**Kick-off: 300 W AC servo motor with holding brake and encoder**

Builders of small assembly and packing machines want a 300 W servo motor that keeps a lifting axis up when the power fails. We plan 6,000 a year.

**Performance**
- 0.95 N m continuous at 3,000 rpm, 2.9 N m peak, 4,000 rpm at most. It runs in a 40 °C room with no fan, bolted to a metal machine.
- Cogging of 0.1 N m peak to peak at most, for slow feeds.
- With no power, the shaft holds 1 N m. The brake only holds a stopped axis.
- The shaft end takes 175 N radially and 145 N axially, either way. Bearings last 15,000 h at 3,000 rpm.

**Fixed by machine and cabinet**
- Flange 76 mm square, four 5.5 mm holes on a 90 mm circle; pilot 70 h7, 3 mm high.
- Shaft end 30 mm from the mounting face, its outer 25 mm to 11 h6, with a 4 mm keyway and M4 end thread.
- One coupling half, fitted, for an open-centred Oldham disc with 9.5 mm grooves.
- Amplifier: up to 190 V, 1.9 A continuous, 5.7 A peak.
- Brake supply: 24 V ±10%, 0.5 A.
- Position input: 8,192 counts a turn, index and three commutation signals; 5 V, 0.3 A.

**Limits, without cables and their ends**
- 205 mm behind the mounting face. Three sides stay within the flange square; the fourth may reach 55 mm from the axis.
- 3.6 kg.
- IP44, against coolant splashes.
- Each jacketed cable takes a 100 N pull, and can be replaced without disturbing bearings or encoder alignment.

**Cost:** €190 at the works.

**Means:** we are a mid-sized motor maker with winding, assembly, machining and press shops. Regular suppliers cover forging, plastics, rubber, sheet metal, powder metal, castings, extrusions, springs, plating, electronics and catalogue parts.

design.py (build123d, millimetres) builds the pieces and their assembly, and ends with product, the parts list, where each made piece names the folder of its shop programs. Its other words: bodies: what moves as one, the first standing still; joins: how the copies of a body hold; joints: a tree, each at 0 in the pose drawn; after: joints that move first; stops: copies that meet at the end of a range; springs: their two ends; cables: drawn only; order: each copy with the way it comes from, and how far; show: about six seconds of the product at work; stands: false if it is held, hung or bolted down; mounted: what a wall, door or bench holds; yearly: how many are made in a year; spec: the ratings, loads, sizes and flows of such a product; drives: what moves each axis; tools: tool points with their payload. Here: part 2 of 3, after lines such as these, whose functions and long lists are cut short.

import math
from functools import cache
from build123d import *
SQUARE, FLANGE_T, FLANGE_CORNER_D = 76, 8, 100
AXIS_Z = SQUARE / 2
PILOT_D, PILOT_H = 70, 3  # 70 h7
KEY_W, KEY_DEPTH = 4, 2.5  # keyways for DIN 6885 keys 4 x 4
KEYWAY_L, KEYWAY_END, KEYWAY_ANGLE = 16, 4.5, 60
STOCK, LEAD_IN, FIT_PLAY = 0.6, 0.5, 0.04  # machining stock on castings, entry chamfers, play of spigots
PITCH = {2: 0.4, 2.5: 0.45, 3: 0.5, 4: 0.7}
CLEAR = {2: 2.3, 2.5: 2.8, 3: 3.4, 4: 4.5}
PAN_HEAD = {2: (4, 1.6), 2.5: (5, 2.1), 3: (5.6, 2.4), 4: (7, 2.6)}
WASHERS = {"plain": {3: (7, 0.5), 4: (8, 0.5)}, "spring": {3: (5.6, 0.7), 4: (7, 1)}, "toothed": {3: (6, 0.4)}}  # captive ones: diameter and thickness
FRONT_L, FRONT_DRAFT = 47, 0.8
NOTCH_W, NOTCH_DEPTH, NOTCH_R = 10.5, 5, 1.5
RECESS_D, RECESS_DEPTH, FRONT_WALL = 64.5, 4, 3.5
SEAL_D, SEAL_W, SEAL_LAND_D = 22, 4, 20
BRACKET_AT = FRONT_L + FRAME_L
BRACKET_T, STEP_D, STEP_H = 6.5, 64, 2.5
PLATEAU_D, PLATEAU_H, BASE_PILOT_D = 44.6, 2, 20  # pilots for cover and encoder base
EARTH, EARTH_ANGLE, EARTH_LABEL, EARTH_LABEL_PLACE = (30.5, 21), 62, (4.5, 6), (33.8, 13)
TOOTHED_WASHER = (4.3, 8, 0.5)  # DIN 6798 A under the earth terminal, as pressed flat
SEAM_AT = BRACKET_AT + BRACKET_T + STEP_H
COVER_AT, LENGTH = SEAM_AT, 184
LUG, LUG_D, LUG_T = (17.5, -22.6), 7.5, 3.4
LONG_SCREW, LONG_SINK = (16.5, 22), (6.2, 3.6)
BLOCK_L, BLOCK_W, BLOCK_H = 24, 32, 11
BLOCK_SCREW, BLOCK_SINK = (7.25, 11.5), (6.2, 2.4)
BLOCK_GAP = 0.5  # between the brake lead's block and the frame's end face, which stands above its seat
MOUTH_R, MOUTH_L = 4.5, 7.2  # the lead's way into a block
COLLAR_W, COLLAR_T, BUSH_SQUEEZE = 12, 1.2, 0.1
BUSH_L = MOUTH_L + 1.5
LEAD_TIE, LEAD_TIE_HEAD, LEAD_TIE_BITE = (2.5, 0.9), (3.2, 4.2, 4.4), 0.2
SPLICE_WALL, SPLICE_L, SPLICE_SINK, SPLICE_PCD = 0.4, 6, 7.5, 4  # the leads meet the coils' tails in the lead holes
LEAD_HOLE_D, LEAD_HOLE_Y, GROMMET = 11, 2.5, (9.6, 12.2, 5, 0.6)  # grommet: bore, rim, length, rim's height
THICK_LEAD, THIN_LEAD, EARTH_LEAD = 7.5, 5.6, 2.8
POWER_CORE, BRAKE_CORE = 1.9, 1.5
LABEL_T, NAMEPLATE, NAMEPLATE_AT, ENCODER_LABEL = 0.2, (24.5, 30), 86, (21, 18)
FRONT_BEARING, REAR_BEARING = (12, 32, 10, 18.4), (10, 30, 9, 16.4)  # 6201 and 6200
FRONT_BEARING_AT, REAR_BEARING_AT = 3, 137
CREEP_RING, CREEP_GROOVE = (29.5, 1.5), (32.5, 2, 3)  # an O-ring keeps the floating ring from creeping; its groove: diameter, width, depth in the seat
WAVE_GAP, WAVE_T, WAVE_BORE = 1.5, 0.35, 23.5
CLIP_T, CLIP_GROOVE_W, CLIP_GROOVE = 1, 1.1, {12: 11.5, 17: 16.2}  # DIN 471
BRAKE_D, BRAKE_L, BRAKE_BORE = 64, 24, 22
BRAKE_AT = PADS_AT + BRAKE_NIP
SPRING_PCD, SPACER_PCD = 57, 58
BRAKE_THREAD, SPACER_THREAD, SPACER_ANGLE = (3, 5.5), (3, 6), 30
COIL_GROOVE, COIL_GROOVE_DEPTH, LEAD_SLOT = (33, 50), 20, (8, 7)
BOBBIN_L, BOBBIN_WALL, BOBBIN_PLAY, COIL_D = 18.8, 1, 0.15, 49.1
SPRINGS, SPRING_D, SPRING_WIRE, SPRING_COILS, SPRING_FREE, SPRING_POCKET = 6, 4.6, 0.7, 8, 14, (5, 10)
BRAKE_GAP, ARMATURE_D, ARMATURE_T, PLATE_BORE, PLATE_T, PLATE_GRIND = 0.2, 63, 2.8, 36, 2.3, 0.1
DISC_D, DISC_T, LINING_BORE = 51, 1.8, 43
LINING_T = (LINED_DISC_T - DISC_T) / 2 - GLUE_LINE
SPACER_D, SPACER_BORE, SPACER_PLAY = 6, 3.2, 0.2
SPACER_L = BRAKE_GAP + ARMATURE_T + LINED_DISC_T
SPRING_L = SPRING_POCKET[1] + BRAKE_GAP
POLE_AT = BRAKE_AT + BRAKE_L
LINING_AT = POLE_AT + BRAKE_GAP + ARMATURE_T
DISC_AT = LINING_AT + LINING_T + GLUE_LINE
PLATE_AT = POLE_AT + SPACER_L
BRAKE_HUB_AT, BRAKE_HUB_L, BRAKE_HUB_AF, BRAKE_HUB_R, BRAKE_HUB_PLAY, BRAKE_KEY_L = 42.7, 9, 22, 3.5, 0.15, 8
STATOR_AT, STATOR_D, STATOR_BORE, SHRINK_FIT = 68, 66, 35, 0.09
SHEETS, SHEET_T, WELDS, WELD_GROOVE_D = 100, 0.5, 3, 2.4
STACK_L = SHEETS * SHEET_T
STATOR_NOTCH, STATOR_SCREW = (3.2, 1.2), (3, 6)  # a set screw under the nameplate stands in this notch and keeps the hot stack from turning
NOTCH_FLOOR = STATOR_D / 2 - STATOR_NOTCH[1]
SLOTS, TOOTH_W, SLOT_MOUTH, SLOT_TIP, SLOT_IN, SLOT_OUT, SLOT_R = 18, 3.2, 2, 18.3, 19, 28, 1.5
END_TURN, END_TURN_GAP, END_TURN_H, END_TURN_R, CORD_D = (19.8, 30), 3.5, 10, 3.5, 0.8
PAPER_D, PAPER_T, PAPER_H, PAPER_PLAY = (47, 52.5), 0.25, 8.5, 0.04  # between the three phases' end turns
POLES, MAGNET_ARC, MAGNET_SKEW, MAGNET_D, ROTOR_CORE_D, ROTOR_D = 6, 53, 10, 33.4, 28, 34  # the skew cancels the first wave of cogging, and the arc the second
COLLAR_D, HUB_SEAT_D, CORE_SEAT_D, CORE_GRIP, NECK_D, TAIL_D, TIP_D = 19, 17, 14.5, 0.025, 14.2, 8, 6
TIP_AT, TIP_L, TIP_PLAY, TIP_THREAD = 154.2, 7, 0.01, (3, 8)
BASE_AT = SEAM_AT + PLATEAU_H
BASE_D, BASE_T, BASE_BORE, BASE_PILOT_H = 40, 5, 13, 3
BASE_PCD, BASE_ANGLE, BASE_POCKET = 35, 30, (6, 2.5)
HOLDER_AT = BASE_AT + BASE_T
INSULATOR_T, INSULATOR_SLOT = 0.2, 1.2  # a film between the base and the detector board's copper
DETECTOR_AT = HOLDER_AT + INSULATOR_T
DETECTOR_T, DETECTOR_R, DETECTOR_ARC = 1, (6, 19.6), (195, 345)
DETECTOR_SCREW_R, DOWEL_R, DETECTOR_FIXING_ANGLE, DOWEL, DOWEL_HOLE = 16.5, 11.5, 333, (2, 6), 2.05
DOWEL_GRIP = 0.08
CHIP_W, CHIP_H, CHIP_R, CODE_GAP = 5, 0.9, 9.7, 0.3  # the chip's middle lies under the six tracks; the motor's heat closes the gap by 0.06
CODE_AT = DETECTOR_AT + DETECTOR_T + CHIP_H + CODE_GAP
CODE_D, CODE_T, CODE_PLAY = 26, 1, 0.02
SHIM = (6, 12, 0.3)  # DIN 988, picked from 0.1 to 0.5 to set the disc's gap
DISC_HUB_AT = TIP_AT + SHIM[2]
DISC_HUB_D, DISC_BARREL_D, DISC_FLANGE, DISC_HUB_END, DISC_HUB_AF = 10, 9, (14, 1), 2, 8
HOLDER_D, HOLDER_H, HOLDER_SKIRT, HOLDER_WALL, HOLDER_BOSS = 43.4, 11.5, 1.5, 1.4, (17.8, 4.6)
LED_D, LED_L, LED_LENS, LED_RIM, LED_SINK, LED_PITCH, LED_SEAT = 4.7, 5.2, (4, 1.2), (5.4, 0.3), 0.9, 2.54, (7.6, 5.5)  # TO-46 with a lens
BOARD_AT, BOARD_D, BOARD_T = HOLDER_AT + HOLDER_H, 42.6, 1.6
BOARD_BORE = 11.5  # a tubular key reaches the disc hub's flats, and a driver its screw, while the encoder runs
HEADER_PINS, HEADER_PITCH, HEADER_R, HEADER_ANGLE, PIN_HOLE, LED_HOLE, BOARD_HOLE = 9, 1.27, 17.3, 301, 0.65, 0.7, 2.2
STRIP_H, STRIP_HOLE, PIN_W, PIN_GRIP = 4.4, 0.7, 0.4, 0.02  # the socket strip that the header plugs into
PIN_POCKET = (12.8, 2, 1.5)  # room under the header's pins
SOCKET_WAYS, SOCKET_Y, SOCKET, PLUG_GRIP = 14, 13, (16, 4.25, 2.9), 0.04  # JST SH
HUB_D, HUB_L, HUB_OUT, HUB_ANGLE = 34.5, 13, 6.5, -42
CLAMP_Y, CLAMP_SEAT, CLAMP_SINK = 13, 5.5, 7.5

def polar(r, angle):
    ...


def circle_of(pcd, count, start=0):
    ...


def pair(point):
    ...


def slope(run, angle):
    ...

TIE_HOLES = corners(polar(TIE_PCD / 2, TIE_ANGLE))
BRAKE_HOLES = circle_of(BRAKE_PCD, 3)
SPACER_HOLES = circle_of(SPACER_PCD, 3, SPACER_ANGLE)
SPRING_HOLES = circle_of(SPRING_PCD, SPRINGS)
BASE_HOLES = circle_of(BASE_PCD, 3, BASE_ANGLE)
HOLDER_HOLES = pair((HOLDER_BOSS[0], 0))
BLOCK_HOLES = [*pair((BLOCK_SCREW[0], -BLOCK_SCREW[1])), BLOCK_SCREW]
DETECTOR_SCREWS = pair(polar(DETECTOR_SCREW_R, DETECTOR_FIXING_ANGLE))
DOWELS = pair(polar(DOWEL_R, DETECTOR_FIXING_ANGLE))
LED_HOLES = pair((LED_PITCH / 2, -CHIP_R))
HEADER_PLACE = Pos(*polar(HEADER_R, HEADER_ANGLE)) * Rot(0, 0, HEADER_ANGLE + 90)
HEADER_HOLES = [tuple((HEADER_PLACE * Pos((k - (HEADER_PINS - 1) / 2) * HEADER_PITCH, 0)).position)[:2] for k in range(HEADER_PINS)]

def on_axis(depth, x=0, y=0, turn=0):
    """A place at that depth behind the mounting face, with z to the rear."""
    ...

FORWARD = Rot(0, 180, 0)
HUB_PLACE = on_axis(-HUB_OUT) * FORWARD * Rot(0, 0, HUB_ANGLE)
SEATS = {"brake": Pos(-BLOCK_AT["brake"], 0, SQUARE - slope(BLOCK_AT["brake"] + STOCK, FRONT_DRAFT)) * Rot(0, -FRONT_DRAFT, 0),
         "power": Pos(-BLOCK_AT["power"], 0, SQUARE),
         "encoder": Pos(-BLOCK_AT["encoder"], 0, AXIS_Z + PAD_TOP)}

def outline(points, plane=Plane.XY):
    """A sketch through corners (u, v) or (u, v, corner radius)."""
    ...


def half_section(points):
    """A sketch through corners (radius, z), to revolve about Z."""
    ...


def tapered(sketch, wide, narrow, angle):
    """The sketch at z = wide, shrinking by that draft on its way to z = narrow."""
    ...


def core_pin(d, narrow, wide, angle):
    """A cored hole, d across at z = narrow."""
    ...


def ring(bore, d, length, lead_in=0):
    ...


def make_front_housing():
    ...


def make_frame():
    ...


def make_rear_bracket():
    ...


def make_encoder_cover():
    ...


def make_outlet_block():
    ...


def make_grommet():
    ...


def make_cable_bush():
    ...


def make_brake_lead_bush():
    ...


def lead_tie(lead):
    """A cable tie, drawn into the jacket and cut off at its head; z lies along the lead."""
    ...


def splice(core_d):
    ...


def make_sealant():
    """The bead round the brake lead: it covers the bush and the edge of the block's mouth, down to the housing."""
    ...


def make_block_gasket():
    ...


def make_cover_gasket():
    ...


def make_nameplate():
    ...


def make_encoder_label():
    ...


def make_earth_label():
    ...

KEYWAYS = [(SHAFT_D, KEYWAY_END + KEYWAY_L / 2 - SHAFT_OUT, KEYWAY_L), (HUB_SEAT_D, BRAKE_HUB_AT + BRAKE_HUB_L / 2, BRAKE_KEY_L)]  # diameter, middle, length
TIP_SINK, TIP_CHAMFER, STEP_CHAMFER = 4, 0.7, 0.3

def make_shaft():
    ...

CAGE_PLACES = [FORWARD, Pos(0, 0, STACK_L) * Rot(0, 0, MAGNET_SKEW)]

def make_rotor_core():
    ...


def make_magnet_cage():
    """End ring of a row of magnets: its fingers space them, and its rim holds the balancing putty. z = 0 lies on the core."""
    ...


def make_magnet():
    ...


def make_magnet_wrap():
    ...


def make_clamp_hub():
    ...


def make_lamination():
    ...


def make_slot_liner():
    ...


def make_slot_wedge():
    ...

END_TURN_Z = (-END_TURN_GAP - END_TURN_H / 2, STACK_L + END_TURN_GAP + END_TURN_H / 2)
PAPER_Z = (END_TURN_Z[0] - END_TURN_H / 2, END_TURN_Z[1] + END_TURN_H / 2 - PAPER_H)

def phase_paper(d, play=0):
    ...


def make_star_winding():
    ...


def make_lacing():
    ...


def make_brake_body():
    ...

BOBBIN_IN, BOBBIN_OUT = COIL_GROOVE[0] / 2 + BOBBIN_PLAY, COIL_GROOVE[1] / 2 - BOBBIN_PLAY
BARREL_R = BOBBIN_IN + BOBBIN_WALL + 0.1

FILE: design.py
def make_bobbin():
    cheek = BOBBIN_WALL + 0.1
    with BuildPart() as bobbin:
        revolve(half_section([(BOBBIN_IN, 0), (BOBBIN_OUT, 0), (BOBBIN_OUT, BOBBIN_WALL), (BARREL_R, cheek, 0.4), (BARREL_R, BOBBIN_L - cheek, 0.4),
                              (BOBBIN_OUT, BOBBIN_L - BOBBIN_WALL), (BOBBIN_OUT, BOBBIN_L), (BOBBIN_IN + slope(BOBBIN_L, 0.6), BOBBIN_L)]), Axis.Z)
    return bobbin.part


def make_brake_coil():
    return ring(2 * BARREL_R, COIL_D, BOBBIN_L - 2 * BOBBIN_WALL - 0.2, 0.3)


def make_potting():
    return ring(*COIL_GROOVE, COIL_GROOVE_DEPTH - BOBBIN_L - 0.3)


def make_brake_spring():
    return ring(SPRING_D - 2 * SPRING_WIRE, SPRING_D, SPRING_L)


def make_brake_spacer():
    with BuildPart() as spacer:
        add(ring(SPACER_BORE, SPACER_D, SPACER_L))
        chamfer(spacer.edges().filter_by(GeomType.CIRCLE).group_by(Axis.Z)[0].sort_by(SortBy.RADIUS)[-1], 0.4)
    return spacer.part


def make_armature():
    with BuildPart() as armature:
        with BuildSketch():
            Circle(ARMATURE_D / 2)
            Circle(BRAKE_BORE / 2, mode=Mode.SUBTRACT)
            with PolarLocations(SPACER_PCD / 2 + 3, 3, SPACER_ANGLE):
                SlotCenterToCenter(6, SPACER_D + SPACER_PLAY, mode=Mode.SUBTRACT)
        extrude(amount=ARMATURE_T)
    return armature.part


def make_brake_disc():
    with BuildPart() as disc:
        with BuildSketch():
            Circle(DISC_D / 2)
            RectangleRounded(BRAKE_HUB_AF + BRAKE_HUB_PLAY, BRAKE_HUB_AF + BRAKE_HUB_PLAY, BRAKE_HUB_R - 0.5, rotation=45, mode=Mode.SUBTRACT)
        extrude(amount=DISC_T)
    return disc.part


def make_brake_lining():
    return ring(LINING_BORE, DISC_D, LINING_T)


def make_brake_plate():
    with BuildPart() as plate:
        with BuildSketch():
            Circle(BRAKE_D / 2)
            Circle(PLATE_BORE / 2, mode=Mode.SUBTRACT)
            with PolarLocations(SPACER_PCD / 2 + 3, 3, SPACER_ANGLE):
                SlotCenterToCenter(6, CLEAR[3], mode=Mode.SUBTRACT)
        extrude(amount=PLATE_T)
    return plate.part


def brake_hub_bore():
    with BuildSketch() as bore:
        Circle(HUB_SEAT_D / 2)
        Rectangle(HUB_SEAT_D / 2 + KEY_W - KEY_DEPTH + 0.3, KEY_W + 0.04, align=(Align.MIN, Align.CENTER))
    return bore.sketch


def make_brake_hub():
    with BuildPart() as hub:
        with BuildSketch():
            RectangleRounded(BRAKE_HUB_AF, BRAKE_HUB_AF, BRAKE_HUB_R, rotation=45)
        extrude(amount=BRAKE_HUB_L)
        chamfer(hub.edges().group_by(Axis.Z)[0], LEAD_IN)
        Cone(HUB_SEAT_D / 2 + STEP_CHAMFER, HUB_SEAT_D / 2 - STEP_CHAMFER, 2 * STEP_CHAMFER, align=(Align.CENTER, Align.CENTER, Align.MIN), mode=Mode.SUBTRACT)
        extrude(brake_hub_bore(), amount=BRAKE_HUB_L, mode=Mode.SUBTRACT)
    return hub.part


def make_key():
    with BuildPart() as key:
        with BuildSketch(Plane((0, 0, 0), x_dir=(0, 0, 1), z_dir=(1, 0, 0))):
            SlotOverall(BRAKE_KEY_L, KEY_W)
        extrude(amount=KEY_W)
    return key.part


# ======== Encoder

BASE_PILOT_R = (BASE_PILOT_D - FIT_PLAY) / 2
BASE_PROFILE = [(BASE_BORE / 2, -BASE_PILOT_H), (BASE_PILOT_R - 0.4, -BASE_PILOT_H), (BASE_PILOT_R, 0.4 - BASE_PILOT_H), (BASE_PILOT_R, 0), (BASE_D / 2 - 0.3, 0),
                (BASE_D / 2, 0.3), (BASE_D / 2, BASE_T - 0.4), (BASE_D / 2 - 0.4, BASE_T), (BASE_BORE / 2, BASE_T)]


def make_encoder_base():
    with BuildPart() as base:
        revolve(half_section(BASE_PROFILE), Axis.Z)
        with BuildSketch(Plane.XY.offset(BASE_T)):
            with PolarLocations(BASE_PCD / 2 + 3, 3, BASE_ANGLE):
                SlotCenterToCenter(6, BASE_POCKET[0])
        extrude(amount=-BASE_POCKET[1], mode=Mode.SUBTRACT)
        with BuildSketch(Plane.XY.offset(BASE_T)):
            with Locations(HEADER_PLACE):
                SlotOverall(*PIN_POCKET[:2])
        extrude(amount=-PIN_POCKET[2], mode=Mode.SUBTRACT)
        with Locations(BASE_HOLES):
            Hole(CLEAR[2.5] / 2)
        with Locations(HOLDER_HOLES + DETECTOR_SCREWS):
            Hole(2 / 2)
        with Locations(DOWELS):
            Hole(DOWEL[0] / 2)
    return base.part


def detector_outline(outer_r):
    """A sector round the shaft, with the holes of its two screws and two dowels."""
    with BuildSketch() as sector:
        Circle(outer_r)
        Circle(DETECTOR_R[0], mode=Mode.SUBTRACT)
        Polygon((0, 0), polar(60, DETECTOR_ARC[0]), (0, -60), polar(60, DETECTOR_ARC[1]), align=None, mode=Mode.INTERSECT)
        for points, d in ((DETECTOR_SCREWS, BOARD_HOLE), (DOWELS, DOWEL_HOLE)):
            with Locations(points):
                Circle(d / 2, mode=Mode.SUBTRACT)
    return sector.sketch


def make_board_insulator():
    with BuildPart() as film:
        with BuildSketch():
            add(detector_outline(BASE_D / 2))
            with Locations(HEADER_PLACE):
                SlotCenterToCenter((HEADER_PINS - 1) * HEADER_PITCH, INSULATOR_SLOT, mode=Mode.SUBTRACT)
        extrude(amount=INSULATOR_T)
    return film.part


def make_detector_board():
    with BuildPart() as board:
        with BuildSketch():
            add(detector_outline(DETECTOR_R[1]))
            with Locations(HEADER_HOLES):
                Circle(PIN_HOLE / 2, mode=Mode.SUBTRACT)
        extrude(amount=DETECTOR_T)
    return board.part


def make_detector_chip():
    with BuildPart() as chip:
        Box(CHIP_W, CHIP_W, CHIP_H, align=(Align.CENTER, Align.CENTER, Align.MIN))
    return chip.part


def make_main_board():
    with BuildPart() as board:
        with BuildSketch():
            Circle(BOARD_D / 2)
            Circle(BOARD_BORE / 2, mode=Mode.SUBTRACT)
            for points, d in ((HOLDER_HOLES, BOARD_HOLE), (HEADER_HOLES, STRIP_HOLE), (LED_HOLES, LED_HOLE)):
                with Locations(points):
                    Circle(d / 2, mode=Mode.SUBTRACT)
        extrude(amount=BOARD_T)
    return board.part


CODE_Z, DISC_HUB_BORE_L = CODE_AT - DISC_HUB_AT, TIP_L + 0.5
DISC_HUB_L, FLANGE_Z, CODE_SEAT_R = DISC_HUB_BORE_L + DISC_HUB_END, CODE_Z + CODE_T, (DISC_HUB_D - CODE_PLAY) / 2
# The disc's seat and flange face the same way as the bore, and are turned with it in one chucking
DISC_HUB_FRONT = [(DISC_BARREL_D / 2 - 0.3, 0), (DISC_BARREL_D / 2, 0.3), (DISC_BARREL_D / 2, CODE_Z - 1), (CODE_SEAT_R, CODE_Z - 0.3), (CODE_SEAT_R, FLANGE_Z), (DISC_FLANGE[0] / 2, FLANGE_Z)]
DISC_HUB_REAR = [(DISC_FLANGE[0] / 2, FLANGE_Z + DISC_FLANGE[1]), (DISC_HUB_D / 2, FLANGE_Z + DISC_FLANGE[1]), (DISC_HUB_D / 2, DISC_HUB_L - 0.4), (DISC_HUB_D / 2 - 0.4, DISC_HUB_L)]
DISC_HUB_INSIDE = [(TIP_D / 2 + 0.3, 0), (TIP_D / 2, 0.3), (TIP_D / 2, DISC_HUB_BORE_L), (CLEAR[3] / 2, DISC_HUB_BORE_L), (CLEAR[3] / 2, DISC_HUB_L)]


def make_disc_hub():
    with BuildPart() as hub:
        revolve(half_section(DISC_HUB_FRONT + DISC_HUB_REAR + DISC_HUB_INSIDE[::-1]), Axis.Z)
        with BuildSketch(Plane.XY.offset(DISC_HUB_BORE_L)):
            Circle(DISC_HUB_D)
            Rectangle(2 * DISC_HUB_D, DISC_HUB_AF, mode=Mode.SUBTRACT)
        extrude(amount=DISC_HUB_END, mode=Mode.SUBTRACT)
    return hub.part


def make_code_disc():
    return ring(DISC_HUB_D, CODE_D, CODE_T)


def make_emitter_holder():
    outer, inner, lean = HOLDER_D / 2, HOLDER_D / 2 - HOLDER_WALL, slope(HOLDER_H + HOLDER_SKIRT, 0.6)
    with BuildSketch() as seat:
        with Locations((0, -CHIP_R)):
            Circle(LED_SEAT[0] / 2)
            Rectangle(HOLDER_WALL + 0.2, inner - CHIP_R + 0.4, align=(Align.CENTER, Align.MAX))
    with BuildSketch() as bosses:
        with Locations(HOLDER_HOLES):
            Circle(HOLDER_BOSS[1] / 2)
        with Locations(pair((inner - 0.8, 0))):
            Rectangle(2.4, 3)
    with BuildPart() as holder:
        revolve(half_section([(inner, -HOLDER_SKIRT), (outer, -HOLDER_SKIRT), (outer - lean, HOLDER_H), (inner - lean, HOLDER_H)]), Axis.Z)
        add(tapered(seat.sketch, HOLDER_H, HOLDER_H - LED_SEAT[1], 1))
        add(tapered(bosses.sketch, HOLDER_H, 0, 0.6))
        with Locations(HOLDER_HOLES):
            add(core_pin(BOARD_HOLE, 0, HOLDER_H, 0.5), mode=Mode.SUBTRACT)
        with Locations((0, -CHIP_R, HOLDER_H)):
            CounterBoreHole(LED_D / 2 + 0.1, LED_RIM[0] / 2 + 0.15, LED_SINK + 0.3)
    return holder.part


def make_emitter():
    """A point source at the focus of the lens in its can."""
    can = LED_LENS[1] - LED_L
    with BuildPart() as led:
        with BuildSketch(Plane.XZ):
            with BuildLine():
                Polyline((LED_LENS[0] / 2, can), (LED_D / 2, can), (LED_D / 2, 0), (LED_RIM[0] / 2, 0), (LED_RIM[0] / 2, LED_RIM[1]), (0, LED_RIM[1]), (0, -LED_L))
                TangentArc((0, -LED_L), (LED_LENS[0] / 2, can), tangent=(1, 0))
            make_face()
        revolve(axis=Axis.Z)
        with Locations(pair((LED_PITCH / 2, 0))):
            Cylinder(0.45 / 2, LED_SINK + BOARD_T + 1, align=(Align.CENTER, Align.CENTER, Align.MIN))
    return led.part


def make_pin_header():
    body = BOARD_AT - DETECTOR_AT - DETECTOR_T - STRIP_H - 0.5
    with BuildPart() as header:
        with BuildSketch():
            Rectangle(HEADER_PINS * HEADER_PITCH, 2.1)
        extrude(amount=body)
        with BuildSketch(Plane.XY.offset(-DETECTOR_T - 0.8)):
            with GridLocations(HEADER_PITCH, 1, HEADER_PINS, 1):
                Rectangle(PIN_W, PIN_W)
        extrude(amount=DETECTOR_T + 0.8 + body + 3)
    return header.part


def make_socket_strip():
    """z = 0 lies on the main board."""
    with BuildPart() as strip:
        Box(HEADER_PINS * HEADER_PITCH + 0.4, 2.2, STRIP_H, align=(Align.CENTER, Align.CENTER, Align.MAX))
        with GridLocations(HEADER_PITCH, 1, HEADER_PINS, 1):
            Box(PIN_W, PIN_W, BOARD_T + 0.8, align=(Align.CENTER, Align.CENTER, Align.MIN))
            with Locations((0, 0, -1)):
                Box(PIN_W - PIN_GRIP, PIN_W + 0.1, STRIP_H, align=(Align.CENTER, Align.CENTER, Align.MAX), mode=Mode.SUBTRACT)
    return strip.part


def make_board_socket():
    with BuildPart() as socket:
        Box(*SOCKET, align=(Align.CENTER, Align.MIN, Align.MIN))
        with Locations((0, 1, SOCKET[2] / 2)):
            Box(SOCKET[0] - 1.6, SOCKET[1], SOCKET[2] - 1, align=(Align.CENTER, Align.MIN, Align.CENTER), mode=Mode.SUBTRACT)
    return socket.part


def make_board_plug():
    with BuildPart() as plug:
        with Locations((0, 1, SOCKET[2] / 2)):
            Box(SOCKET[0] - 1.6 + PLUG_GRIP, SOCKET[1] - 1, SOCKET[2] - 1, align=(Align.CENTER, Align.MIN, Align.CENTER))
        with Locations((0, SOCKET[1], SOCKET[2] / 2)):
            Box(SOCKET[0] - 1, 1.7, SOCKET[2] - 0.2, align=(Align.CENTER, Align.MIN, Align.CENTER))
    return plug.part


# ======== Standard parts

def pan_screw(d, length, washers=()):
    """Cross-recessed pan head screw with its captive washers; z = 0 bears on the work."""
    (head_d, head_h), z, stack = PAN_HEAD[d], 0, []
    for washer_d, thick in (WASHERS[kind][d] for kind in washers):
        stack += [(washer_d / 2, z), (washer_d / 2, z + thick - 0.2), (washer_d / 2 - 0.3, z + thick)]
        z += thick
    with BuildPart() as screw:
        revolve(half_section([(0, z - length), (0.38 * d, z - length), (d / 2, z - length + 0.12 * d), (d / 2, 0), *stack,
                              (head_d / 2, z), (head_d / 2, z + head_h, 0.55 * head_h), (0, z + head_h)]), Axis.Z)
        for turn in (0, 90):
            with BuildSketch(Plane.XZ.rotated((0, 0, turn))):
                Polygon(*pair((0.15 * d, z + 0.35 * head_h)), *pair((0.52 * d, z + head_h))[::-1], align=None)
            extrude(amount=0.11 * d, both=True, mode=Mode.SUBTRACT)
    return screw.part


def make_clamp_screw():
    with BuildPart() as screw:
        revolve(half_section([(0, -12), (1.55, -12), (2, -11.5), (2, 0), (3.5, 0), (3.5, 3.6), (3.15, 4), (0, 4)]), Axis.Z)
        with BuildSketch(Plane.XY.offset(4)):
            RegularPolygon(1.5, 6, major_radius=False)
        extrude(amount=-2.2, mode=Mode.SUBTRACT)
        with BuildSketch(Plane.XY.offset(0.4)):  # the head's knurl
            with PolarLocations(3.5, 24):
                Rectangle(0.25, 0.25, rotation=45)
        extrude(amount=3.6, mode=Mode.SUBTRACT)
    return screw.part


def make_creep_ring():
    bore, cord = CREEP_RING
    with BuildPart() as o_ring:
        Torus((bore + cord) / 2, cord / 2)
    return o_ring.part


def make_stator_screw():
    d, length = STATOR_SCREW
    with BuildPart() as screw:
        revolve(half_section([(0, -length), (0.38 * d, -length), (d / 2, 0.12 * d - length), (d / 2, 0), (0, 0)]), Axis.Z)
        with BuildSketch():
            RegularPolygon(d / 4, 6, major_radius=False)
        extrude(amount=-2, mode=Mode.SUBTRACT)
    return screw.part


def make_dowel():
    """DIN 1474: the grooved half grips in the base, and the plain half locates the board."""
    r, length = DOWEL[0] / 2, DOWEL[1]
    with BuildPart() as dowel:
        revolve(half_section([(0, 0), (r - 0.2, 0), (r, 0.2), (r + DOWEL_GRIP / 2, length / 2 - 0.2), (r, length / 2), (r, length - 0.2), (r - 0.2, length), (0, length)]), Axis.Z)
    return dowel.part


def make_toothed_washer():
    bore, d, thick = TOOTHED_WASHER
    with BuildPart() as washer:
        add(ring(bore, d, thick))
        with PolarLocations(d / 2, 12):
            Box(1.8, 0.5, 3 * thick, mode=Mode.SUBTRACT)
    return washer.part


def ball_track(bearing, play=0):
    """Section of the row of balls."""
    bore, d, width, _ = bearing
    with BuildSketch(Plane.XZ) as balls:
        with Locations(((bore + d) / 4, width / 2)):
            Circle(0.29 * (d - bore) / 2 + play)
    return balls.sketch


def inner_ring(bearing):
    bore, _, width, shoulder = bearing
    with BuildPart() as inner:
        add(ring(bore, shoulder, width, 0.5))
        revolve(ball_track(bearing, 0.01), Axis.Z, mode=Mode.SUBTRACT)
    return inner.part


def outer_ring(bearing):
    """The outer ring with its balls and both seals."""
    _, d, width, shoulder = bearing
    seal, r = shoulder / 2 + 0.3, d / 2
    with BuildPart() as outer:
        revolve(half_section([(seal, 0.4), (r - 2.5, 0.4), (r - 2.5, 0), (r - 0.5, 0), (r, 0.5), (r, width - 0.5), (r - 0.5, width),
                              (r - 2.5, width), (r - 2.5, width - 0.4), (seal, width - 0.4)]), Axis.Z)
        revolve(ball_track(bearing), Axis.Z)
    return outer.part


def circlip(shaft_d):
    r = CLIP_GROOVE[shaft_d] / 2
    with BuildPart() as clip:
        with BuildSketch():
            with Locations((0.35, 0)):
                Circle(r + 1.6)
            with Locations((-r - 1.2, 0)):
                RectangleRounded(3.6, 7.4, 1.4)
            Circle(r, mode=Mode.SUBTRACT)
            with Locations((-r - 1.2, 0)):
                Rectangle(6, 1, mode=Mode.SUBTRACT)
            with Locations((-r - 1.4, 2.1), (-r - 1.4, -2.1)):
                Circle(0.8, mode=Mode.SUBTRACT)
        extrude(amount=CLIP_T)
    return clip.part


def make_wave_washer():
    """Three waves, 2.5 high when free."""
    rise = (WAVE_GAP - WAVE_T) / 2
    with BuildPart() as washer:
        rims = [Edge.make_spline([Vector(*polar(d / 2, a), rise * (1 + math.cos(math.radians(3 * a)))) for a in range(0, 360, 10)], periodic=True)
                for d in (WAVE_BORE, REAR_BEARING[1] - 0.8)]
        add(Solid.extrude(Face.make_surface_from_curves(*rims), (0, 0, WAVE_T)))
    return washer.part


def make_shaft_seal():
    r, lip = SEAL_D / 2 + 0.1, FRONT_BEARING[0] / 2
    with BuildPart() as seal:
        revolve(half_section([(lip + 0.5, 0), (r, 0), (r, SEAL_W - 0.4), (r - 0.4, SEAL_W), (r - 1.5, SEAL_W), (r - 1.5, 1.3), (lip + 1.8, 1.3),
                              (lip + 1.8, SEAL_W - 0.6), (lip + 0.6, SEAL_W - 0.6), (lip - 0.15, SEAL_W - 1.4), (lip + 0.5, 1)]), Axis.Z)
    return seal.part


# ======== Leads and their ends

RING, BARREL, SLEEVE_D = (4.3, 7.5, 0.8), (3.4, 5.5, 10.5), 5  # crimp terminal for M4: eye; barrel's diameter, start and end
SHORT_SLEEVE, LONG_SLEEVE = (6, 16), (7.5, 23)  # from and to, along the terminal
PLUG_W, PLUG_T, PLUG_L, PLUG_NECK, PLUG_SHOULDER, PLUG_SCREW = 34, 13, 35, 25, 16, (15, 10)  # half-pitch plug, 20 ways at 1.27 mm
PLUG_NOSE, PLUG_SEAM, PLUG_PANEL = (20, 6.5, 5), 0.3, (5, 16, 0.3)
BAND_D, BAND_CORD = 28.8, 3.2


def make_ring_terminal():
    with BuildPart() as terminal:
        with BuildSketch():
            Circle(RING[1] / 2)
            Polygon((1.5, -3.4), (BARREL[1] + 1, -1.2), (BARREL[1] + 1, 1.2), (1.5, 3.4), align=None)
            Circle(RING[0] / 2, mode=Mode.SUBTRACT)
        extrude(amount=RING[2])
        with BuildSketch(Plane.YZ.offset(BARREL[1])):
            with Locations((0, BARREL[0] / 2)):
                Circle(BARREL[0] / 2)
        extrude(amount=BARREL[2] - BARREL[1])
        with BuildSketch(Plane.YZ.offset(BARREL[1] + 0.5)):
            Rectangle(BARREL[0] + 1, 4 * BARREL[0])
            with Locations((0, BARREL[0] / 2)):
                Circle(BARREL[0] / 2, mode=Mode.SUBTRACT)
        extrude(amount=1, mode=Mode.SUBTRACT)
    return terminal.part


def sleeve(span):
    with BuildPart() as tube:
        with BuildSketch(Plane.YZ.offset(span[0])):
            with Locations((0, BARREL[0] / 2)):
                Circle(SLEEVE_D / 2)
                Circle(BARREL[0] / 2, mode=Mode.SUBTRACT)
        extrude(amount=span[1] - span[0])
    return tube.part


def make_plug_shell():
    """Both halves of the shell; the nose points to +x and the lead comes in at the neck."""
    half = [(0, PLUG_W / 2, 0.8), (-PLUG_SHOULDER, PLUG_W / 2, 0.8), (-PLUG_SHOULDER - 4, PLUG_NECK / 2 - 0.8), (-PLUG_L + 7, PLUG_NECK / 2 - 0.8),
            (-PLUG_L + 7, PLUG_NECK / 2), (-PLUG_L, PLUG_NECK / 2, 0.8)]
    plan = outline(half + [(x, -y, *r) for x, y, *r in half[::-1]])
    with BuildPart() as shell:
        extrude(plan, amount=PLUG_T / 2, both=True)
        with BuildSketch():  # the seam between the halves
            add(plan)
            offset(amount=-PLUG_SEAM, mode=Mode.SUBTRACT)
        extrude(amount=PLUG_SEAM / 2, both=True, mode=Mode.SUBTRACT)
        with Locations([(8 - PLUG_L, 0, z) for z in (-PLUG_T / 2, PLUG_T / 2)]):
            Box(*PLUG_PANEL[:2], 2 * PLUG_PANEL[2], mode=Mode.SUBTRACT)
        Box(6, PLUG_W - 5, PLUG_T - 4, mode=Mode.SUBTRACT)
        Box(8, PLUG_W + 2, 5, mode=Mode.SUBTRACT)
        with Locations([(-PLUG_SCREW[0], y, PLUG_T / 2) for y in (-PLUG_SCREW[1], PLUG_SCREW[1])]):
            Hole(2.4, 2.2)
        with BuildSketch(Plane.YZ.offset(-PLUG_L)):
            Circle(THICK_LEAD / 2 + 0.2)
        extrude(amount=8, mode=Mode.SUBTRACT)
    return shell.part


def make_plug_nose():
    wide, high, long = PLUG_NOSE
    with BuildPart() as nose:
        with BuildSketch(Plane.YZ.offset(-3)):
            Rectangle(PLUG_W - 5, PLUG_T - 4)
        extrude(amount=1)
        with BuildSketch(Plane.YZ.offset(-2)):
            Trapezoid(wide, high, 78)
            fillet(vertices(), 1.2)
        extrude(amount=long + 2)
        with BuildSketch(Plane.YZ.offset(long)):
            RectangleRounded(wide - 3.6, high - 1.6, 0.8)
            Rectangle(wide - 6, 1.4, mode=Mode.SUBTRACT)
        extrude(amount=-long, mode=Mode.SUBTRACT)
        with BuildSketch(Plane.YZ.offset(-2)):
            with Locations(pair((wide / 2 + 2.8, 0))):
                Circle(1.1)
        extrude(amount=4)
    return nose.part


def make_plug_screw():
    with BuildPart() as screw:
        add(pan_screw(2, 1))
        split(bisect_by=Plane.XY)
    return screw.part


def make_rubber_band():
    with BuildPart() as band:
        with BuildSketch(Plane.XZ):
            for k, out in enumerate((0, 0.5, 0.2, -0.2)):
                with Locations((BAND_D / 2 + out, (k - 1.5) * 0.8 * BAND_CORD)):
                    Circle(BAND_CORD / 2)
        revolve(axis=Axis.Z)
    return band.part


def terminal_at(mouth, toward, up, span):
    """A terminal whose sleeve opens at that point, with its eye pointing that way."""
    way = Vector(toward).normalized()
    side = way.cross(Vector(up)).cross(way)
    return Location(Plane(mouth, x_dir=-way, z_dir=side)) * Pos(-span[1], 0, -BARREL[0] / 2)


def point(place, x=0, y=0, z=0):
    return tuple(round(v, 2) for v in (place * Pos(x, y, z)).position)


def barrel(place, span):
    """The last two points of a wire: the sleeve's mouth and the barrel's end."""
    return [point(place, x, 0, BARREL[0] / 2) for x in (span[1], BARREL[2])]


def jacket(lead):
    """The first two points of a lead: the jacket's end behind its tie, and the mouth of its bush."""
    return [point(SEATS[lead] * BUSH_PLACE, 0, y, MOUTH_R) for y in (BUSH_L + COLLAR_T + LEAD_TIE[0] + 0.5, 0)]


# The leads lie folded beside the motor, as it is packed; the folds bend to about two diameters and are opened out in use
POWER_ROUTE = [(-124.5, -27.5, 80.5), (-115.5, -41, 74), (-105, -50.5, 57.5), (-92, -56.5, 36.5), (-75.5, -62.5, 25.5), (-56.5, -75, 17), (-39, -83, 12), (-21, -88.5, 8.5),
               (1, -96.5, 5), (24.5, -101, 5.5), (38.5, -95.5, 5), (45.5, -83, 4.5), (43.5, -67.5, 4.5), (32.5, -55, 4.5), (15, -51.5, 4.5), (-7, -58, 5), (-28, -69, 10),
               (-45, -70, 11), (-68.5, -69.5, 14), (-90.5, -74, 22.5), (-101, -79.5, 36), (-100, -83, 46.5), (-91.5, -86.5, 54.5), (-80.5, -88, 55), (-67, -87, 46.5),
               (-51, -82.5, 27)]
ENCODER_ROUTE = [(-170.5, -28, 70), (-163.5, -42, 64.5), (-150.5, -51.5, 57), (-132, -58, 49.5), (-112, -64.5, 41.5), (-92.5, -70, 34), (-71.5, -72, 29.5),
                 (-50.5, -72.5, 25.5), (-32, -75, 25), (-12.5, -73, 29), (7, -71.5, 37.5), (20, -69, 37), (28, -67, 31), (31, -66, 20.5), (26.5, -67, 10), (17.5, -68.5, 4.5),
                 (2, -70, 4.5), (-19, -74.5, 7), (-38, -77, 7.5), (-54, -73, 5), (-71, -62.5, 4), (-89.5, -53, 4), (-102.5, -53.5, 4.5), (-111, -60, 6), (-114, -70, 9),
                 (-110.5, -80, 12), (-96, -89, 16), (-78.5, -92.5, 19.5), (-58.5, -89.5, 20.5), (-37.5, -85, 19), (-16, -83, 18.5)]
BRAKE_ROUTE = [(-38, -27.5, 79), (-50, -37.5, 73), (-72, -45, 61), (-82, -48.5, 45), (-81, -53, 28.5), (-72.5, -58, 20.5), (-53.5, -65, 21), (-29.5, -69, 22.5),
               (-2.5, -64, 27), (22, -60, 29), (30, -60, 22), (31.5, -60.5, 13.5), (26, -61, 5.5), (16.5, -61.5, 3), (-5.5, -64, 12.5), (-30.5, -67.5, 16.5), (-54, -63, 15),
               (-82, -55, 13.5), (-110, -54, 12.5), (-133.5, -61.5, 10), (-152, -79, 7), (-166, -103.5, 7), (-172, -131, 6)]

EARTH_ROUTE = [(-145.5, -45, 82), (-137, -49.5, 80), (-122, -54.5, 70.5), (-110.5, -63, 58.5), (-101, -73, 43.5), (-89.5, -80, 31), (-75.5, -82.5, 26.5), (-57.5, -78.5, 25.5),
               (-43.5, -79, 25.5), (-27, -79.5, 24), (-8, -73.5, 21.5), (10, -72, 20.5), (27, -74, 17), (34.5, -77.5, 12.5), (35, -79.5, 7), (32, -80, 3.5), (27, -79.5, 2),
               (8.5, -76, 2.5), (-9, -80, 2), (-17.5, -88.5, 2.5), (-17, -97, 3), (-9.5, -104, 3), (8.5, -113, 2), (18.5, -115, 3), (23.5, -110.5, 7), (26, -100, 17),
               (21, -91, 30), (10.5, -84.5, 37), (-2, -81, 36), (-18.5, -81.5, 28), (-35.5, -84.5, 24), (-50, -90.5, 26.5), (-65.5, -100.5, 26), (-79, -104, 23.5),
               (-92, -98, 21.5), (-103.5, -84.5, 21), (-105.5, -73, 20.5), (-101.5, -67.5, 18), (-94, -66, 13), (-91.5, -69.5, 7), (-94, -72.5, 3.5), (-102, -75.5, 2),
               (-114, -83.5, 4.5), (-117, -92, 4.5)]
# The cores from the jacket to their terminals, and the way that each terminal points
POWER_TAILS = [([(-42.5, -81.5, 22), (-33, -79, 20), (-23.5, -75, 19), (-15, -70, 18), (-6, -65.5, 17.5)], (0.9, 0.4, -0.1)),
               ([(-42.5, -79.5, 22), (-34, -76.5, 17.5), (-25.5, -72, 14), (-18, -66, 11.5), (-11, -59, 13.5)], (0.6, 0.7, 0.4)),
               ([(-43.5, -80.5, 20.5), (-34, -78.5, 16.5), (-24, -75.5, 14), (-14, -72.5, 13), (-3.5, -70.5, 13)], (1, 0.1, 0))]
BRAKE_TAILS = [([(-169, -138, 8)], (0.7, -0.3, 0.55)), ([(-173.5, -137.5, 4.5), (-171, -143, 6)], (0.6, -0.45, 0.6))]
PLUG_PLACE = Pos(31, -83, 18.3) * Rot(69, 0, 0)
BAND_PLACE = Pos(-36, -77, 16.6) * Rot(0, 90, 0)
EARTH_PLACE = on_axis(BRACKET_AT + BRACKET_T + TOOTHED_WASHER[2], *EARTH, turn=EARTH_ANGLE)
EARTH_END = terminal_at(EARTH_ROUTE[-1], (0, -1, -0.08), (0.2, 0, 1), LONG_SLEEVE)
BRAKE_ENDS = [terminal_at(route[-1], toward, (0, 1, 0), SHORT_SLEEVE) for route, toward in BRAKE_TAILS]
POWER_ENDS = [terminal_at(route[-1], toward, (-0.5, -1, 0.6), SHORT_SLEEVE) for route, toward in POWER_TAILS]


def out_of(route, across):
    """A core's first two points, in the end of its jacket and that far off its middle."""
    end = Vector(route[-1])
    mouth = Location(Plane(end, z_dir=end - Vector(route[-2])))
    return [point(mouth, *across, z) for z in (-3, 0)]


def cable(d, finish, points):
    """A cable through these points; at each it heads as the circle through its neighbours does."""
    at = [Vector(p) for p in points]
    runs = [b - a for a, b in zip(at, at[1:])]
    ways = [runs[0], *(a / a.length ** 2 + b / b.length ** 2 for a, b in zip(runs, runs[1:])), runs[-1]]
    return {"d": d, "finish": finish, "through": [["stator", list(p), [round(v, 3) for v in way.normalized()]] for p, way in zip(points, ways)]}


def core(d, finish, lead, start, rise, lay):
    """A core from its start inside, up through the lead hole at rise (x, y), and round a quarter circle into the jacket at lay (x, z)."""
    seat, r = SEATS[lead], 3.2 * d
    top = MOUTH_R + lay[1]
    route = [(start, (0, 0, 1)), (point(seat, *rise, top - r), (0, 0, 1)), (point(seat, lay[0], rise[1] - r, top), (0, -1, 0)), (point(seat, lay[0], -MOUTH_L, top), (0, -1, 0))]
    return {"d": d, "finish": finish, "through": [["stator", list(p), list(way)] for p, way in route]}


GREY = "#6f7373 paint"

# ======== Screws: name, then thread, length, captive washers, finish
# Screws without a washer go in with locking compound. The block screws' toothed washers bite through the paint and earth the blocks
SCREWS = {"Front screw": (4, 50, ["spring"], "#b8963c zinc steel"), "Rear screw": (4, 16, ["spring"], GREY), "Earth screw": (4, 8, ["plain", "spring"], "zinc steel"),
          "Brake screw": (3, 16, ["plain", "spring"], "#b8963c zinc steel"), "Plate screw": (3, 14, ["spring"], "zinc steel"), "Block screw": (3, 14, ["toothed"], GREY),
          "Lug screw": (3, 10, ["spring"], GREY), "Cover screw": (3, 35, [], GREY), "Base screw": (2.5, 8, [], "zinc steel"),
          "Detector screw": (2, 5, [], "zinc steel"), "Board screw": (2, 16, [], "zinc steel"), "Disc screw": (3, 8, ["spring"], "zinc steel")}


def screws(name, places):
    screw = pan_screw(*SCREWS[name][:3])
    return [place * screw for place in places]


def copies(piece, places):
    return [place * piece for place in places]


def magnet_places(first):
    return [on_axis(STATOR_AT + row * STACK_L / 2, turn=360 * pole / POLES + row * MAGNET_SKEW) for row in (0, 1) for pole in range(first, POLES, 2)]


SLOT_PLACES = [on_axis(STATOR_AT, turn=360 * k / SLOTS) for k in range(SLOTS)]
LACING_PLACES = [on_axis(STATOR_AT + z, turn=(4 * k + 1) * 180 / SLOTS) * Pos(sum(END_TURN) / 2, 0) * Rot(90, 0, 0) for z in END_TURN_Z for k in range(SLOTS // 2)]
GROOVE_AT = POLE_AT - COIL_GROOVE_DEPTH
BUSH_PLACE = Pos(0, -BLOCK_W / 2)
TIE_PLACE = BUSH_PLACE * Pos(0, BUSH_L + COLLAR_T, MOUTH_R) * Rot(-90, 0, 0)
POWER_RISES = [(-x, LEAD_HOLE_Y + y) for x, y in circle_of(SPLICE_PCD, 3, 90)]
BRAKE_RISES = [(x - BLOCK_GAP, y) for x, y in pair((BRAKE_CORE, LEAD_HOLE_Y - 0.5))]  # over the brake body's lead slot

if __name__ == "__main__":
    assembly = Compound(children=[
        on_axis(0) * make_front_housing(),  # Front housing-1
        on_axis(FRONT_L) * make_frame(),  # Frame-1
        on_axis(BRACKET_AT) * make_rear_bracket(),  # Rear bracket-1
        on_axis(COVER_AT) * make_encoder_cover(),  # Encoder cover-1
        on_axis(SEAM_AT) * make_cover_gasket(),  # Cover gasket-1
        *screws("Front screw", [on_axis(NOTCH_DEPTH, *p) * FORWARD for p in TIE_HOLES]),  # Front screw
        *screws("Rear screw", [on_axis(BRACKET_AT + BRACKET_T, *p) for p in TIE_HOLES]),  # Rear screw
        *screws("Lug screw", [on_axis(COVER_AT + LUG_T, *p) for p in pair(LUG)]),  # Lug screw
        *screws("Cover screw", [on_axis(LENGTH - LONG_SINK[1], *p) for p in pair(LONG_SCREW)]),  # Cover screw
        *copies(make_outlet_block(), SEATS.values()),  # Outlet block
        *copies(make_block_gasket(), SEATS.values()),  # Block gasket
        *copies(make_grommet(), [seat * Pos(0, LEAD_HOLE_Y) for seat in SEATS.values()]),  # Grommet
        *screws("Block screw", [seat * Pos(*p, BLOCK_H - BLOCK_SINK[1]) for seat in SEATS.values() for p in BLOCK_HOLES]),  # Block screw
        SEATS["brake"] * BUSH_PLACE * make_brake_lead_bush(),  # Brake lead bush-1
        *copies(make_cable_bush(), [SEATS[lead] * BUSH_PLACE for lead in ("power", "encoder")]),  # Cable bush
        SEATS["brake"] * TIE_PLACE * lead_tie(THIN_LEAD),  # Brake lead tie-1
        *copies(lead_tie(THICK_LEAD), [SEATS[lead] * TIE_PLACE for lead in ("power", "encoder")]),  # Lead tie
        *copies(splice(BRAKE_CORE), [SEATS["brake"] * Pos(*p, -SPLICE_SINK) for p in BRAKE_RISES]),  # Brake splice
        *copies(splice(POWER_CORE), [SEATS["power"] * Pos(*p, -SPLICE_SINK) for p in POWER_RISES]),  # Power splice
        SEATS["brake"] * BUSH_PLACE * Pos(0, 0, MOUTH_R) * Rot(90, 0, 0) * make_sealant(),  # Sealant-1
        on_axis(BRACKET_AT + BRACKET_T, *EARTH_LABEL_PLACE) * make_earth_label(),  # Earth label-1
        Pos(-NAMEPLATE_AT, 0, SQUARE) * make_nameplate(),  # Nameplate-1
        on_axis(LENGTH) * make_encoder_label(),  # Encoder label-1
        *copies(make_lamination(), [on_axis(STATOR_AT + k * SHEET_T) for k in range(SHEETS)]),  # Lamination
        Pos(-NAMEPLATE_AT, 0, AXIS_Z + NOTCH_FLOOR + STATOR_SCREW[1]) * make_stator_screw(),  # Stator screw-1
        *copies(make_slot_liner(), SLOT_PLACES),  # Slot liner
        *copies(make_slot_wedge(), SLOT_PLACES),  # Slot wedge
        on_axis(STATOR_AT) * make_star_winding(),  # Star winding-1
        *copies(phase_paper(PAPER_D[0]), [on_axis(STATOR_AT + z) for z in PAPER_Z]),  # Inner phase paper
        *copies(phase_paper(PAPER_D[1]), [on_axis(STATOR_AT + z) for z in PAPER_Z]),  # Outer phase paper
        *copies(make_lacing(), LACING_PLACES),  # Lacing
        on_axis(0, turn=KEYWAY_ANGLE) * make_shaft(),  # Shaft-1
        on_axis(STATOR_AT) * make_rotor_core(),  # Rotor core-1
        *copies(make_magnet_cage(), [on_axis(STATOR_AT) * place for place in CAGE_PLACES]),  # Magnet cage
        *copies(make_magnet(), magnet_places(0)),  # North magnet
        *copies(make_magnet(), magnet_places(1)),  # South magnet
        on_axis(STATOR_AT) * make_magnet_wrap(),  # Magnet wrap-1
        on_axis(FRONT_BEARING_AT) * inner_ring(FRONT_BEARING),  # Front inner ring-1
        on_axis(FRONT_BEARING_AT) * outer_ring(FRONT_BEARING),  # Front outer ring-1
        on_axis(REAR_BEARING_AT) * inner_ring(REAR_BEARING),  # Rear inner ring-1
        on_axis(REAR_BEARING_AT) * outer_ring(REAR_BEARING),  # Rear outer ring-1
        on_axis(FRONT_BEARING_AT - CLIP_T) * circlip(FRONT_BEARING[0]),  # Bearing circlip-1
        on_axis(REAR_BEARING_AT + REAR_BEARING[2]) * make_wave_washer(),  # Wave washer-1
        on_axis(REAR_BEARING_AT + CREEP_GROOVE[2] + CREEP_GROOVE[1] / 2) * make_creep_ring(),  # Creep ring-1
        on_axis(-PILOT_H) * make_shaft_seal(),  # Shaft seal-1
        on_axis(BRAKE_AT) * make_brake_body(),  # Brake body-1
        *screws("Brake screw", [on_axis(RECESS_DEPTH, *p) * FORWARD for p in BRAKE_HOLES]),  # Brake screw
        on_axis(GROOVE_AT) * make_bobbin(),  # Bobbin-1
        on_axis(GROOVE_AT + BOBBIN_WALL + 0.1) * make_brake_coil(),  # Brake coil-1
        on_axis(GROOVE_AT + BOBBIN_L) * make_potting(),  # Potting-1
        *copies(make_brake_spring(), [on_axis(POLE_AT - SPRING_POCKET[1], *p) for p in SPRING_HOLES]),  # Brake spring
        *copies(make_brake_spacer(), [on_axis(POLE_AT, *p) for p in SPACER_HOLES]),  # Brake spacer
        on_axis(POLE_AT + BRAKE_GAP) * make_armature(),  # Armature-1
        on_axis(DISC_AT, turn=KEYWAY_ANGLE) * make_brake_disc(),  # Brake disc-1
        *copies(make_brake_lining(), [on_axis(LINING_AT), on_axis(PLATE_AT - LINING_T)]),  # Brake lining
        on_axis(PLATE_AT) * make_brake_plate(),  # Brake plate-1
        *screws("Plate screw", [on_axis(PLATE_AT + PLATE_T, *p) for p in SPACER_HOLES]),  # Plate screw
        on_axis(BRAKE_HUB_AT, turn=KEYWAY_ANGLE) * make_brake_hub(),  # Brake hub-1
        on_axis(KEYWAYS[1][1], turn=KEYWAY_ANGLE) * Pos(HUB_SEAT_D / 2 - KEY_DEPTH, 0) * make_key(),  # Key-1
        on_axis(BRAKE_HUB_AT + BRAKE_HUB_L, turn=KEYWAY_ANGLE) * circlip(HUB_SEAT_D),  # Hub circlip-1
        on_axis(BASE_AT) * make_encoder_base(),  # Encoder base-1
        *screws("Base screw", [on_axis(HOLDER_AT - BASE_POCKET[1], *p) for p in BASE_HOLES]),  # Base screw
        *copies(make_dowel(), [on_axis(DETECTOR_AT + DETECTOR_T - DOWEL[1], *p) for p in DOWELS]),  # Dowel
        on_axis(HOLDER_AT) * make_board_insulator(),  # Board insulator-1
        on_axis(DETECTOR_AT) * make_detector_board(),  # Detector board-1
        on_axis(DETECTOR_AT + DETECTOR_T, 0, -CHIP_R) * make_detector_chip(),  # Detector chip-1
        *screws("Detector screw", [on_axis(DETECTOR_AT + DETECTOR_T, *p) for p in DETECTOR_SCREWS]),  # Detector screw
        on_axis(DETECTOR_AT + DETECTOR_T) * HEADER_PLACE * make_pin_header(),  # Pin header-1
        on_axis(TIP_AT) * ring(*SHIM),  # Shim-1
        on_axis(DISC_HUB_AT) * make_disc_hub(),  # Disc hub-1
        on_axis(CODE_AT) * make_code_disc(),  # Code disc-1
        *screws("Disc screw", [on_axis(DISC_HUB_AT + DISC_HUB_L)]),  # Disc screw
        on_axis(HOLDER_AT) * make_emitter_holder(),  # Emitter holder-1
        on_axis(BOARD_AT - LED_SINK, 0, -CHIP_R) * make_emitter(),  # Emitter-1
        on_axis(BOARD_AT) * make_main_board(),  # Main board-1
        on_axis(BOARD_AT) * HEADER_PLACE * make_socket_strip(),  # Socket strip-1
        *screws("Board screw", [on_axis(BOARD_AT + BOARD_T, *p) for p in HOLDER_HOLES]),  # Board screw
        on_axis(BOARD_AT + BOARD_T, 0, SOCKET_Y) * make_board_socket(),  # Board socket-1
        on_axis(BOARD_AT + BOARD_T, 0, SOCKET_Y) * make_board_plug(),  # Board plug-1
        HUB_PLACE * make_clamp_hub(),  # Clamp hub-1
        HUB_PLACE * Pos(-CLAMP_SEAT, CLAMP_Y, HUB_L / 2) * Rot(0, -90, 0) * make_clamp_screw(),  # Clamp screw-1
        on_axis(BRACKET_AT + BRACKET_T, *EARTH) * make_toothed_washer(),  # Toothed washer-1
        *copies(make_ring_terminal(), [EARTH_PLACE, EARTH_END]),  # Earth terminal
        *copies(sleeve(LONG_SLEEVE), [EARTH_PLACE, EARTH_END]),  # Earth sleeve
        *screws("Earth screw", [EARTH_PLACE * Pos(0, 0, RING[2])]),  # Earth screw
        *copies(make_ring_terminal(), POWER_ENDS),  # Power terminal
        *copies(sleeve(SHORT_SLEEVE), POWER_ENDS),  # Power sleeve
        *copies(make_ring_terminal(), BRAKE_ENDS),  # Brake terminal
        *copies(sleeve(SHORT_SLEEVE), BRAKE_ENDS),  # Brake sleeve
        PLUG_PLACE * make_plug_shell(),  # Plug shell-1
        PLUG_PLACE * make_plug_nose(),  # Plug nose-1
        *copies(make_plug_screw(), [PLUG_PLACE * Pos(-PLUG_SCREW[0], y, PLUG_T / 2 - 2.2) for y in (-PLUG_SCREW[1], PLUG_SCREW[1])]),  # Plug screw
        BAND_PLACE * make_rubber_band(),  # Rubber band-1
    ])

FRONT, REAR, UP = [1, 0, 0], [-1, 0, 0], [0, 0, 1]


def named(piece, count, first=1):
    return [f"{piece}-{k}" for k in range(first, first + count)]


def made(name, material, finish, **more):
    return {name: {"folder": name.lower().replace(" ", "_"), "material": material, "finish": finish, **more}}


def bought(name, what, material, finish, grams, **more):
    return {name: {"bought": what, "material": material, "finish": finish, "grams": grams, **more}}


def screw_entry(name):
    d, length, washers, finish = SCREWS[name]
    if not washers:
        return {"bought": f"ISO7045 M{d}x{length}", "finish": finish}
    stack = sum(WASHERS[kind][d][1] for kind in washers)
    return {"bought": f"JIS B1188 pan head screw M{d}x{length} with captive " + " and ".join(f"{kind} washer" for kind in washers[::-1]), "material": "bolt steel 23MnB4", "finish": finish,
            "threads": [{"male": True, "d": d, "pitch": PITCH[d], "from": [0, 0, 0], "to": [0, 0, stack - length]}]}


def put(what, way=None, travel=None, **more):
    return {"put": [what] if isinstance(what, str) else what, **({"from": way, "travel": travel} if way else {}), **more}


def group(name, *steps):
    return {"group": name, "steps": list(steps)}


LAMINATIONS, LINERS, WEDGES, LACINGS = named("Lamination", SHEETS), named("Slot liner", SLOTS), named("Slot wedge", SLOTS), named("Lacing", SLOTS)
MAGNETS = named("North magnet", POLES) + named("South magnet", POLES)
MAGNET_WAYS = [[round(v, 4) for v in place.x_axis.direction] for place in magnet_places(0) + magnet_places(1)]
PAPERS = [[f"{tier} phase paper-{end}" for tier in ("Inner", "Outer")] for end in (1, 2)]
BRAKE_UP = list(point(Rot(0, -FRONT_DRAFT, 0), z=1))
HUB_SCREW_WAY = [0, *(round(-v, 4) for v in polar(1, HUB_ANGLE))]
KEY_WAY = [0, *(round(v, 4) for v in polar(1, 180 - KEYWAY_ANGLE))]
HEXAGON = [(0, 0), *circle_of(2 * 1.3, 6)]

product = {
    "name": "AC servo motor, 300 W, with holding brake and encoder",
    "yearly": 6000,
    "pieces": {
        **made("Front housing", "aluminium A380", GREY),
        **made("Frame", "aluminium 6063-T6", GREY),
        **made("Rear bracket", "aluminium A380", GREY),
        **made("Encoder cover", "aluminium A380", GREY),
        **made("Outlet block", "aluminium A380", GREY),
        **made("Cable bush", "rubber NBR", "black rubber"),
        **made("Brake lead bush", "rubber NBR", "black rubber"),
        **made("Block gasket", "rubber NBR", "black rubber"),
        **made("Cover gasket", "rubber NBR", "black rubber"),
        **made("Nameplate", "PET", "white plastic"),
        **made("Encoder label", "PET", "white plastic"),
        **made("Earth label", "PET", "white plastic"),
        **made("Lamination", "electrical steel M400-50A", "steel"),
        **made("Shaft", "steel C45", "steel"),
        **made("Rotor core", "free-cutting steel 11SMnPb30", "steel"),
        **made("Magnet cage", "PBT-GF30 V0", "black plastic"),
        **made("Brake body", "free-cutting steel 11SMnPb30", "zinc steel"),
        **made("Bobbin", "PBT-GF30 V0", "#e8e2d0 plastic"),
        **made("Brake spring", "spring steel", "steel"),
        **made("Brake spacer", "free-cutting steel 11SMnPb30", "zinc steel"),
        **made("Armature", "steel DC01", "nickel"),
        **made("Brake disc", "steel DC01", "blackened steel"),
        **made("Brake plate", "steel DC01", "nickel"),
        **made("Brake hub", "sintered steel", "steel"),
        **made("Encoder base", "aluminium 6061-T6", "aluminium"),
        **made("Disc hub", "stainless steel 420", "stainless steel"),  # it grows with heat nearly as the glass that is bonded to it does
        **made("Emitter holder", "PBT-GF30 V0", "black plastic"),
        **made("Board insulator", "PET", "white plastic"),
        **made("Detector board", "FR4", "green plastic"),
        **made("Main board", "FR4", "green plastic"),
        **made("Clamp hub", "aluminium 7075-T6", "aluminium"),
        **bought("Star winding", "enamelled copper wire 0.6 mm, wound as nine coils of 62 turns in star, 129 V 1.9 A, with sleeved star point and tails, and varnished", "copper", "copper", 285),
        **bought("Slot liner", "polyester slot liner 0.2 mm, class B", "PET", "white plastic", 0.3),
        **bought("Slot wedge", "polyester U-shaped slot wedge 0.25 mm, class B", "PET", "white plastic", 0.15),
        **bought("Inner phase paper", "polyester phase insulation 0.25 mm, class B, 150 long", "PET", "white plastic", 0.4),
        **bought("Outer phase paper", "polyester phase insulation 0.25 mm, class B, 165 long", "PET", "white plastic", 0.5),
        **bought("Lacing", "polyester lacing cord 0.8 mm", "fabric", "white plastic", 0.05),
        **bought("North magnet", "NdFeB arc magnet N35SH, magnetised on the rotor, north outward", "NdFeB", "nickel", 7.1),
        **bought("South magnet", "NdFeB arc magnet N35SH, magnetised on the rotor, south outward", "NdFeB", "nickel", 7.1),
        **bought("Magnet wrap", "resin-filled glass banding tape 0.3 mm", "fabric", "#d8c890 plastic", 3),  # glass fibre in cured epoxy
        **bought("Brake coil", "enamelled copper wire 0.24 mm, wound as a brake coil of 1,450 turns, 24 V 7.9 W", "copper", "copper", 78),
        **bought("Potting", "epoxy potting resin", "resin", "black plastic", 2),
        **bought("Brake lining", "friction lining ring 51 x 43 x 1.1, static friction 0.35 or more, ground after bonding", "phenolic laminate", "#5a4632 plastic", 1.1),  # a resin-bonded friction compound
        **bought("Key", "DIN 6885 A key 4 x 4 x 8", "steel C45", "steel", 0.9),
        **bought("Bearing circlip", "DIN 471 circlip 12 x 1", "spring steel", "blackened steel", 0.5, flexible=True),
        **bought("Hub circlip", "DIN 471 circlip 17 x 1", "spring steel", "blackened steel", 0.8, flexible=True),
        **bought("Wave washer", "wave spring washer for a 6200 bearing, 29.2 x 23.5 x 0.35, 2.5 high when free, 50 N", "spring steel", "blackened steel", 0.6, flexible=True),
        **bought("Shaft seal", "radial shaft seal 12 x 22 x 4", "rubber NBR", "black rubber", 2),
        **bought("Grommet", "open grommet for an 11 mm hole", "rubber NBR", "black rubber", 0.1),
        **bought("Lead tie", "cable tie 2.5 x 100, heat-stabilised", "PA6", "black plastic", 0.12),
        **bought("Brake lead tie", "cable tie 2.5 x 100, heat-stabilised, on the thinner lead", "PA6", "black plastic", 0.1),
        **bought("Power splice", "soldered splice in a heat-shrink sleeve, 0.75 mm2, 600 V", "silicone", "white plastic", 0.05),
        **bought("Brake splice", "soldered splice in a heat-shrink sleeve, 0.5 mm2", "silicone", "white plastic", 0.04),
        **bought("Sealant", "polyurethane sealant", "TPU", "#8a8c8c rubber", 0.13),
        **bought("Shim", "DIN 988 shim ring 6 x 12 x 0.3", "steel DC01", "steel", 0.2),
        **bought("Code disc", "chrome-on-glass code disc 26 x 1, 1,024 lines with index and six-pole commutation tracks, bore 10 ground true to them within 0.005", "glass", "clear", 1.1),
        **bought("Emitter", "point-source infrared LED for encoders, 850 nm, 50 mA, TO-46 with collimating lens, beam 4 mm within 1 deg", "steel DC01", "nickel", 0.3),
        **bought("Detector chip", "iC-Haus iC-PT2624 six-channel phased-array encoder chip, optoQFN 5 x 5", "resin", "black plastic", 0.06),
        **bought("Pin header", "stacking pin header, 9 ways at 1.27 mm, body 5.4 high", "PBT-GF30 V0", "black plastic", 0.3),
        **bought("Socket strip", "socket strip, 9 ways at 1.27 mm, 4.4 high", "PBT-GF30 V0", "black plastic", 0.2),
        **bought("Board socket", "JST SH socket SM14B-SRSS-TB, 14 ways", "PA6 V0", "#e8e2d0 plastic", 0.3),
        **bought("Board plug", "JST SH plug SHR-14V-S, 14 ways, keyed", "PBT-GF30 V0", "white plastic", 0.2),
        **bought("Toothed washer", "DIN 6798 A toothed washer 4.3", "spring steel", "zinc steel", 0.13),
        **bought("Earth terminal", "crimp ring terminal M4, 1.25 mm2, with white sleeve", "copper", "tin", 0.7),
        **bought("Earth sleeve", "crimp ring terminal M4, 1.25 mm2, with white sleeve", "PVC", "#f0e8dc plastic", 0.2),
        **bought("Power terminal", "crimp ring terminal M4, 0.75 mm2, with red sleeve", "copper", "tin", 0.7),
        **bought("Power sleeve", "crimp ring terminal M4, 0.75 mm2, with red sleeve", "PVC", "#b3232b plastic", 0.1),
        **bought("Brake terminal", "crimp ring terminal M4, with blue sleeve", "copper", "tin", 0.7),
        **bought("Brake sleeve", "crimp ring terminal M4, with blue sleeve", "PVC", "#2f6fc4 plastic", 0.1),
        **bought("Plug shell", "half-pitch plug, 20 ways, with screwed shell", "ABS", "#b9bbbd plastic", 12),
        **bought("Plug nose", "half-pitch plug, 20 ways, with screwed shell", "steel DC01", "nickel", 5),
        **bought("Plug screw", "half-pitch plug, 20 ways, with screwed shell", "steel DC01", "nickel", 0.12),
        **bought("Rubber band", "rubber band round the leads", "rubber NR", "#e6cdb4 rubber", 1),
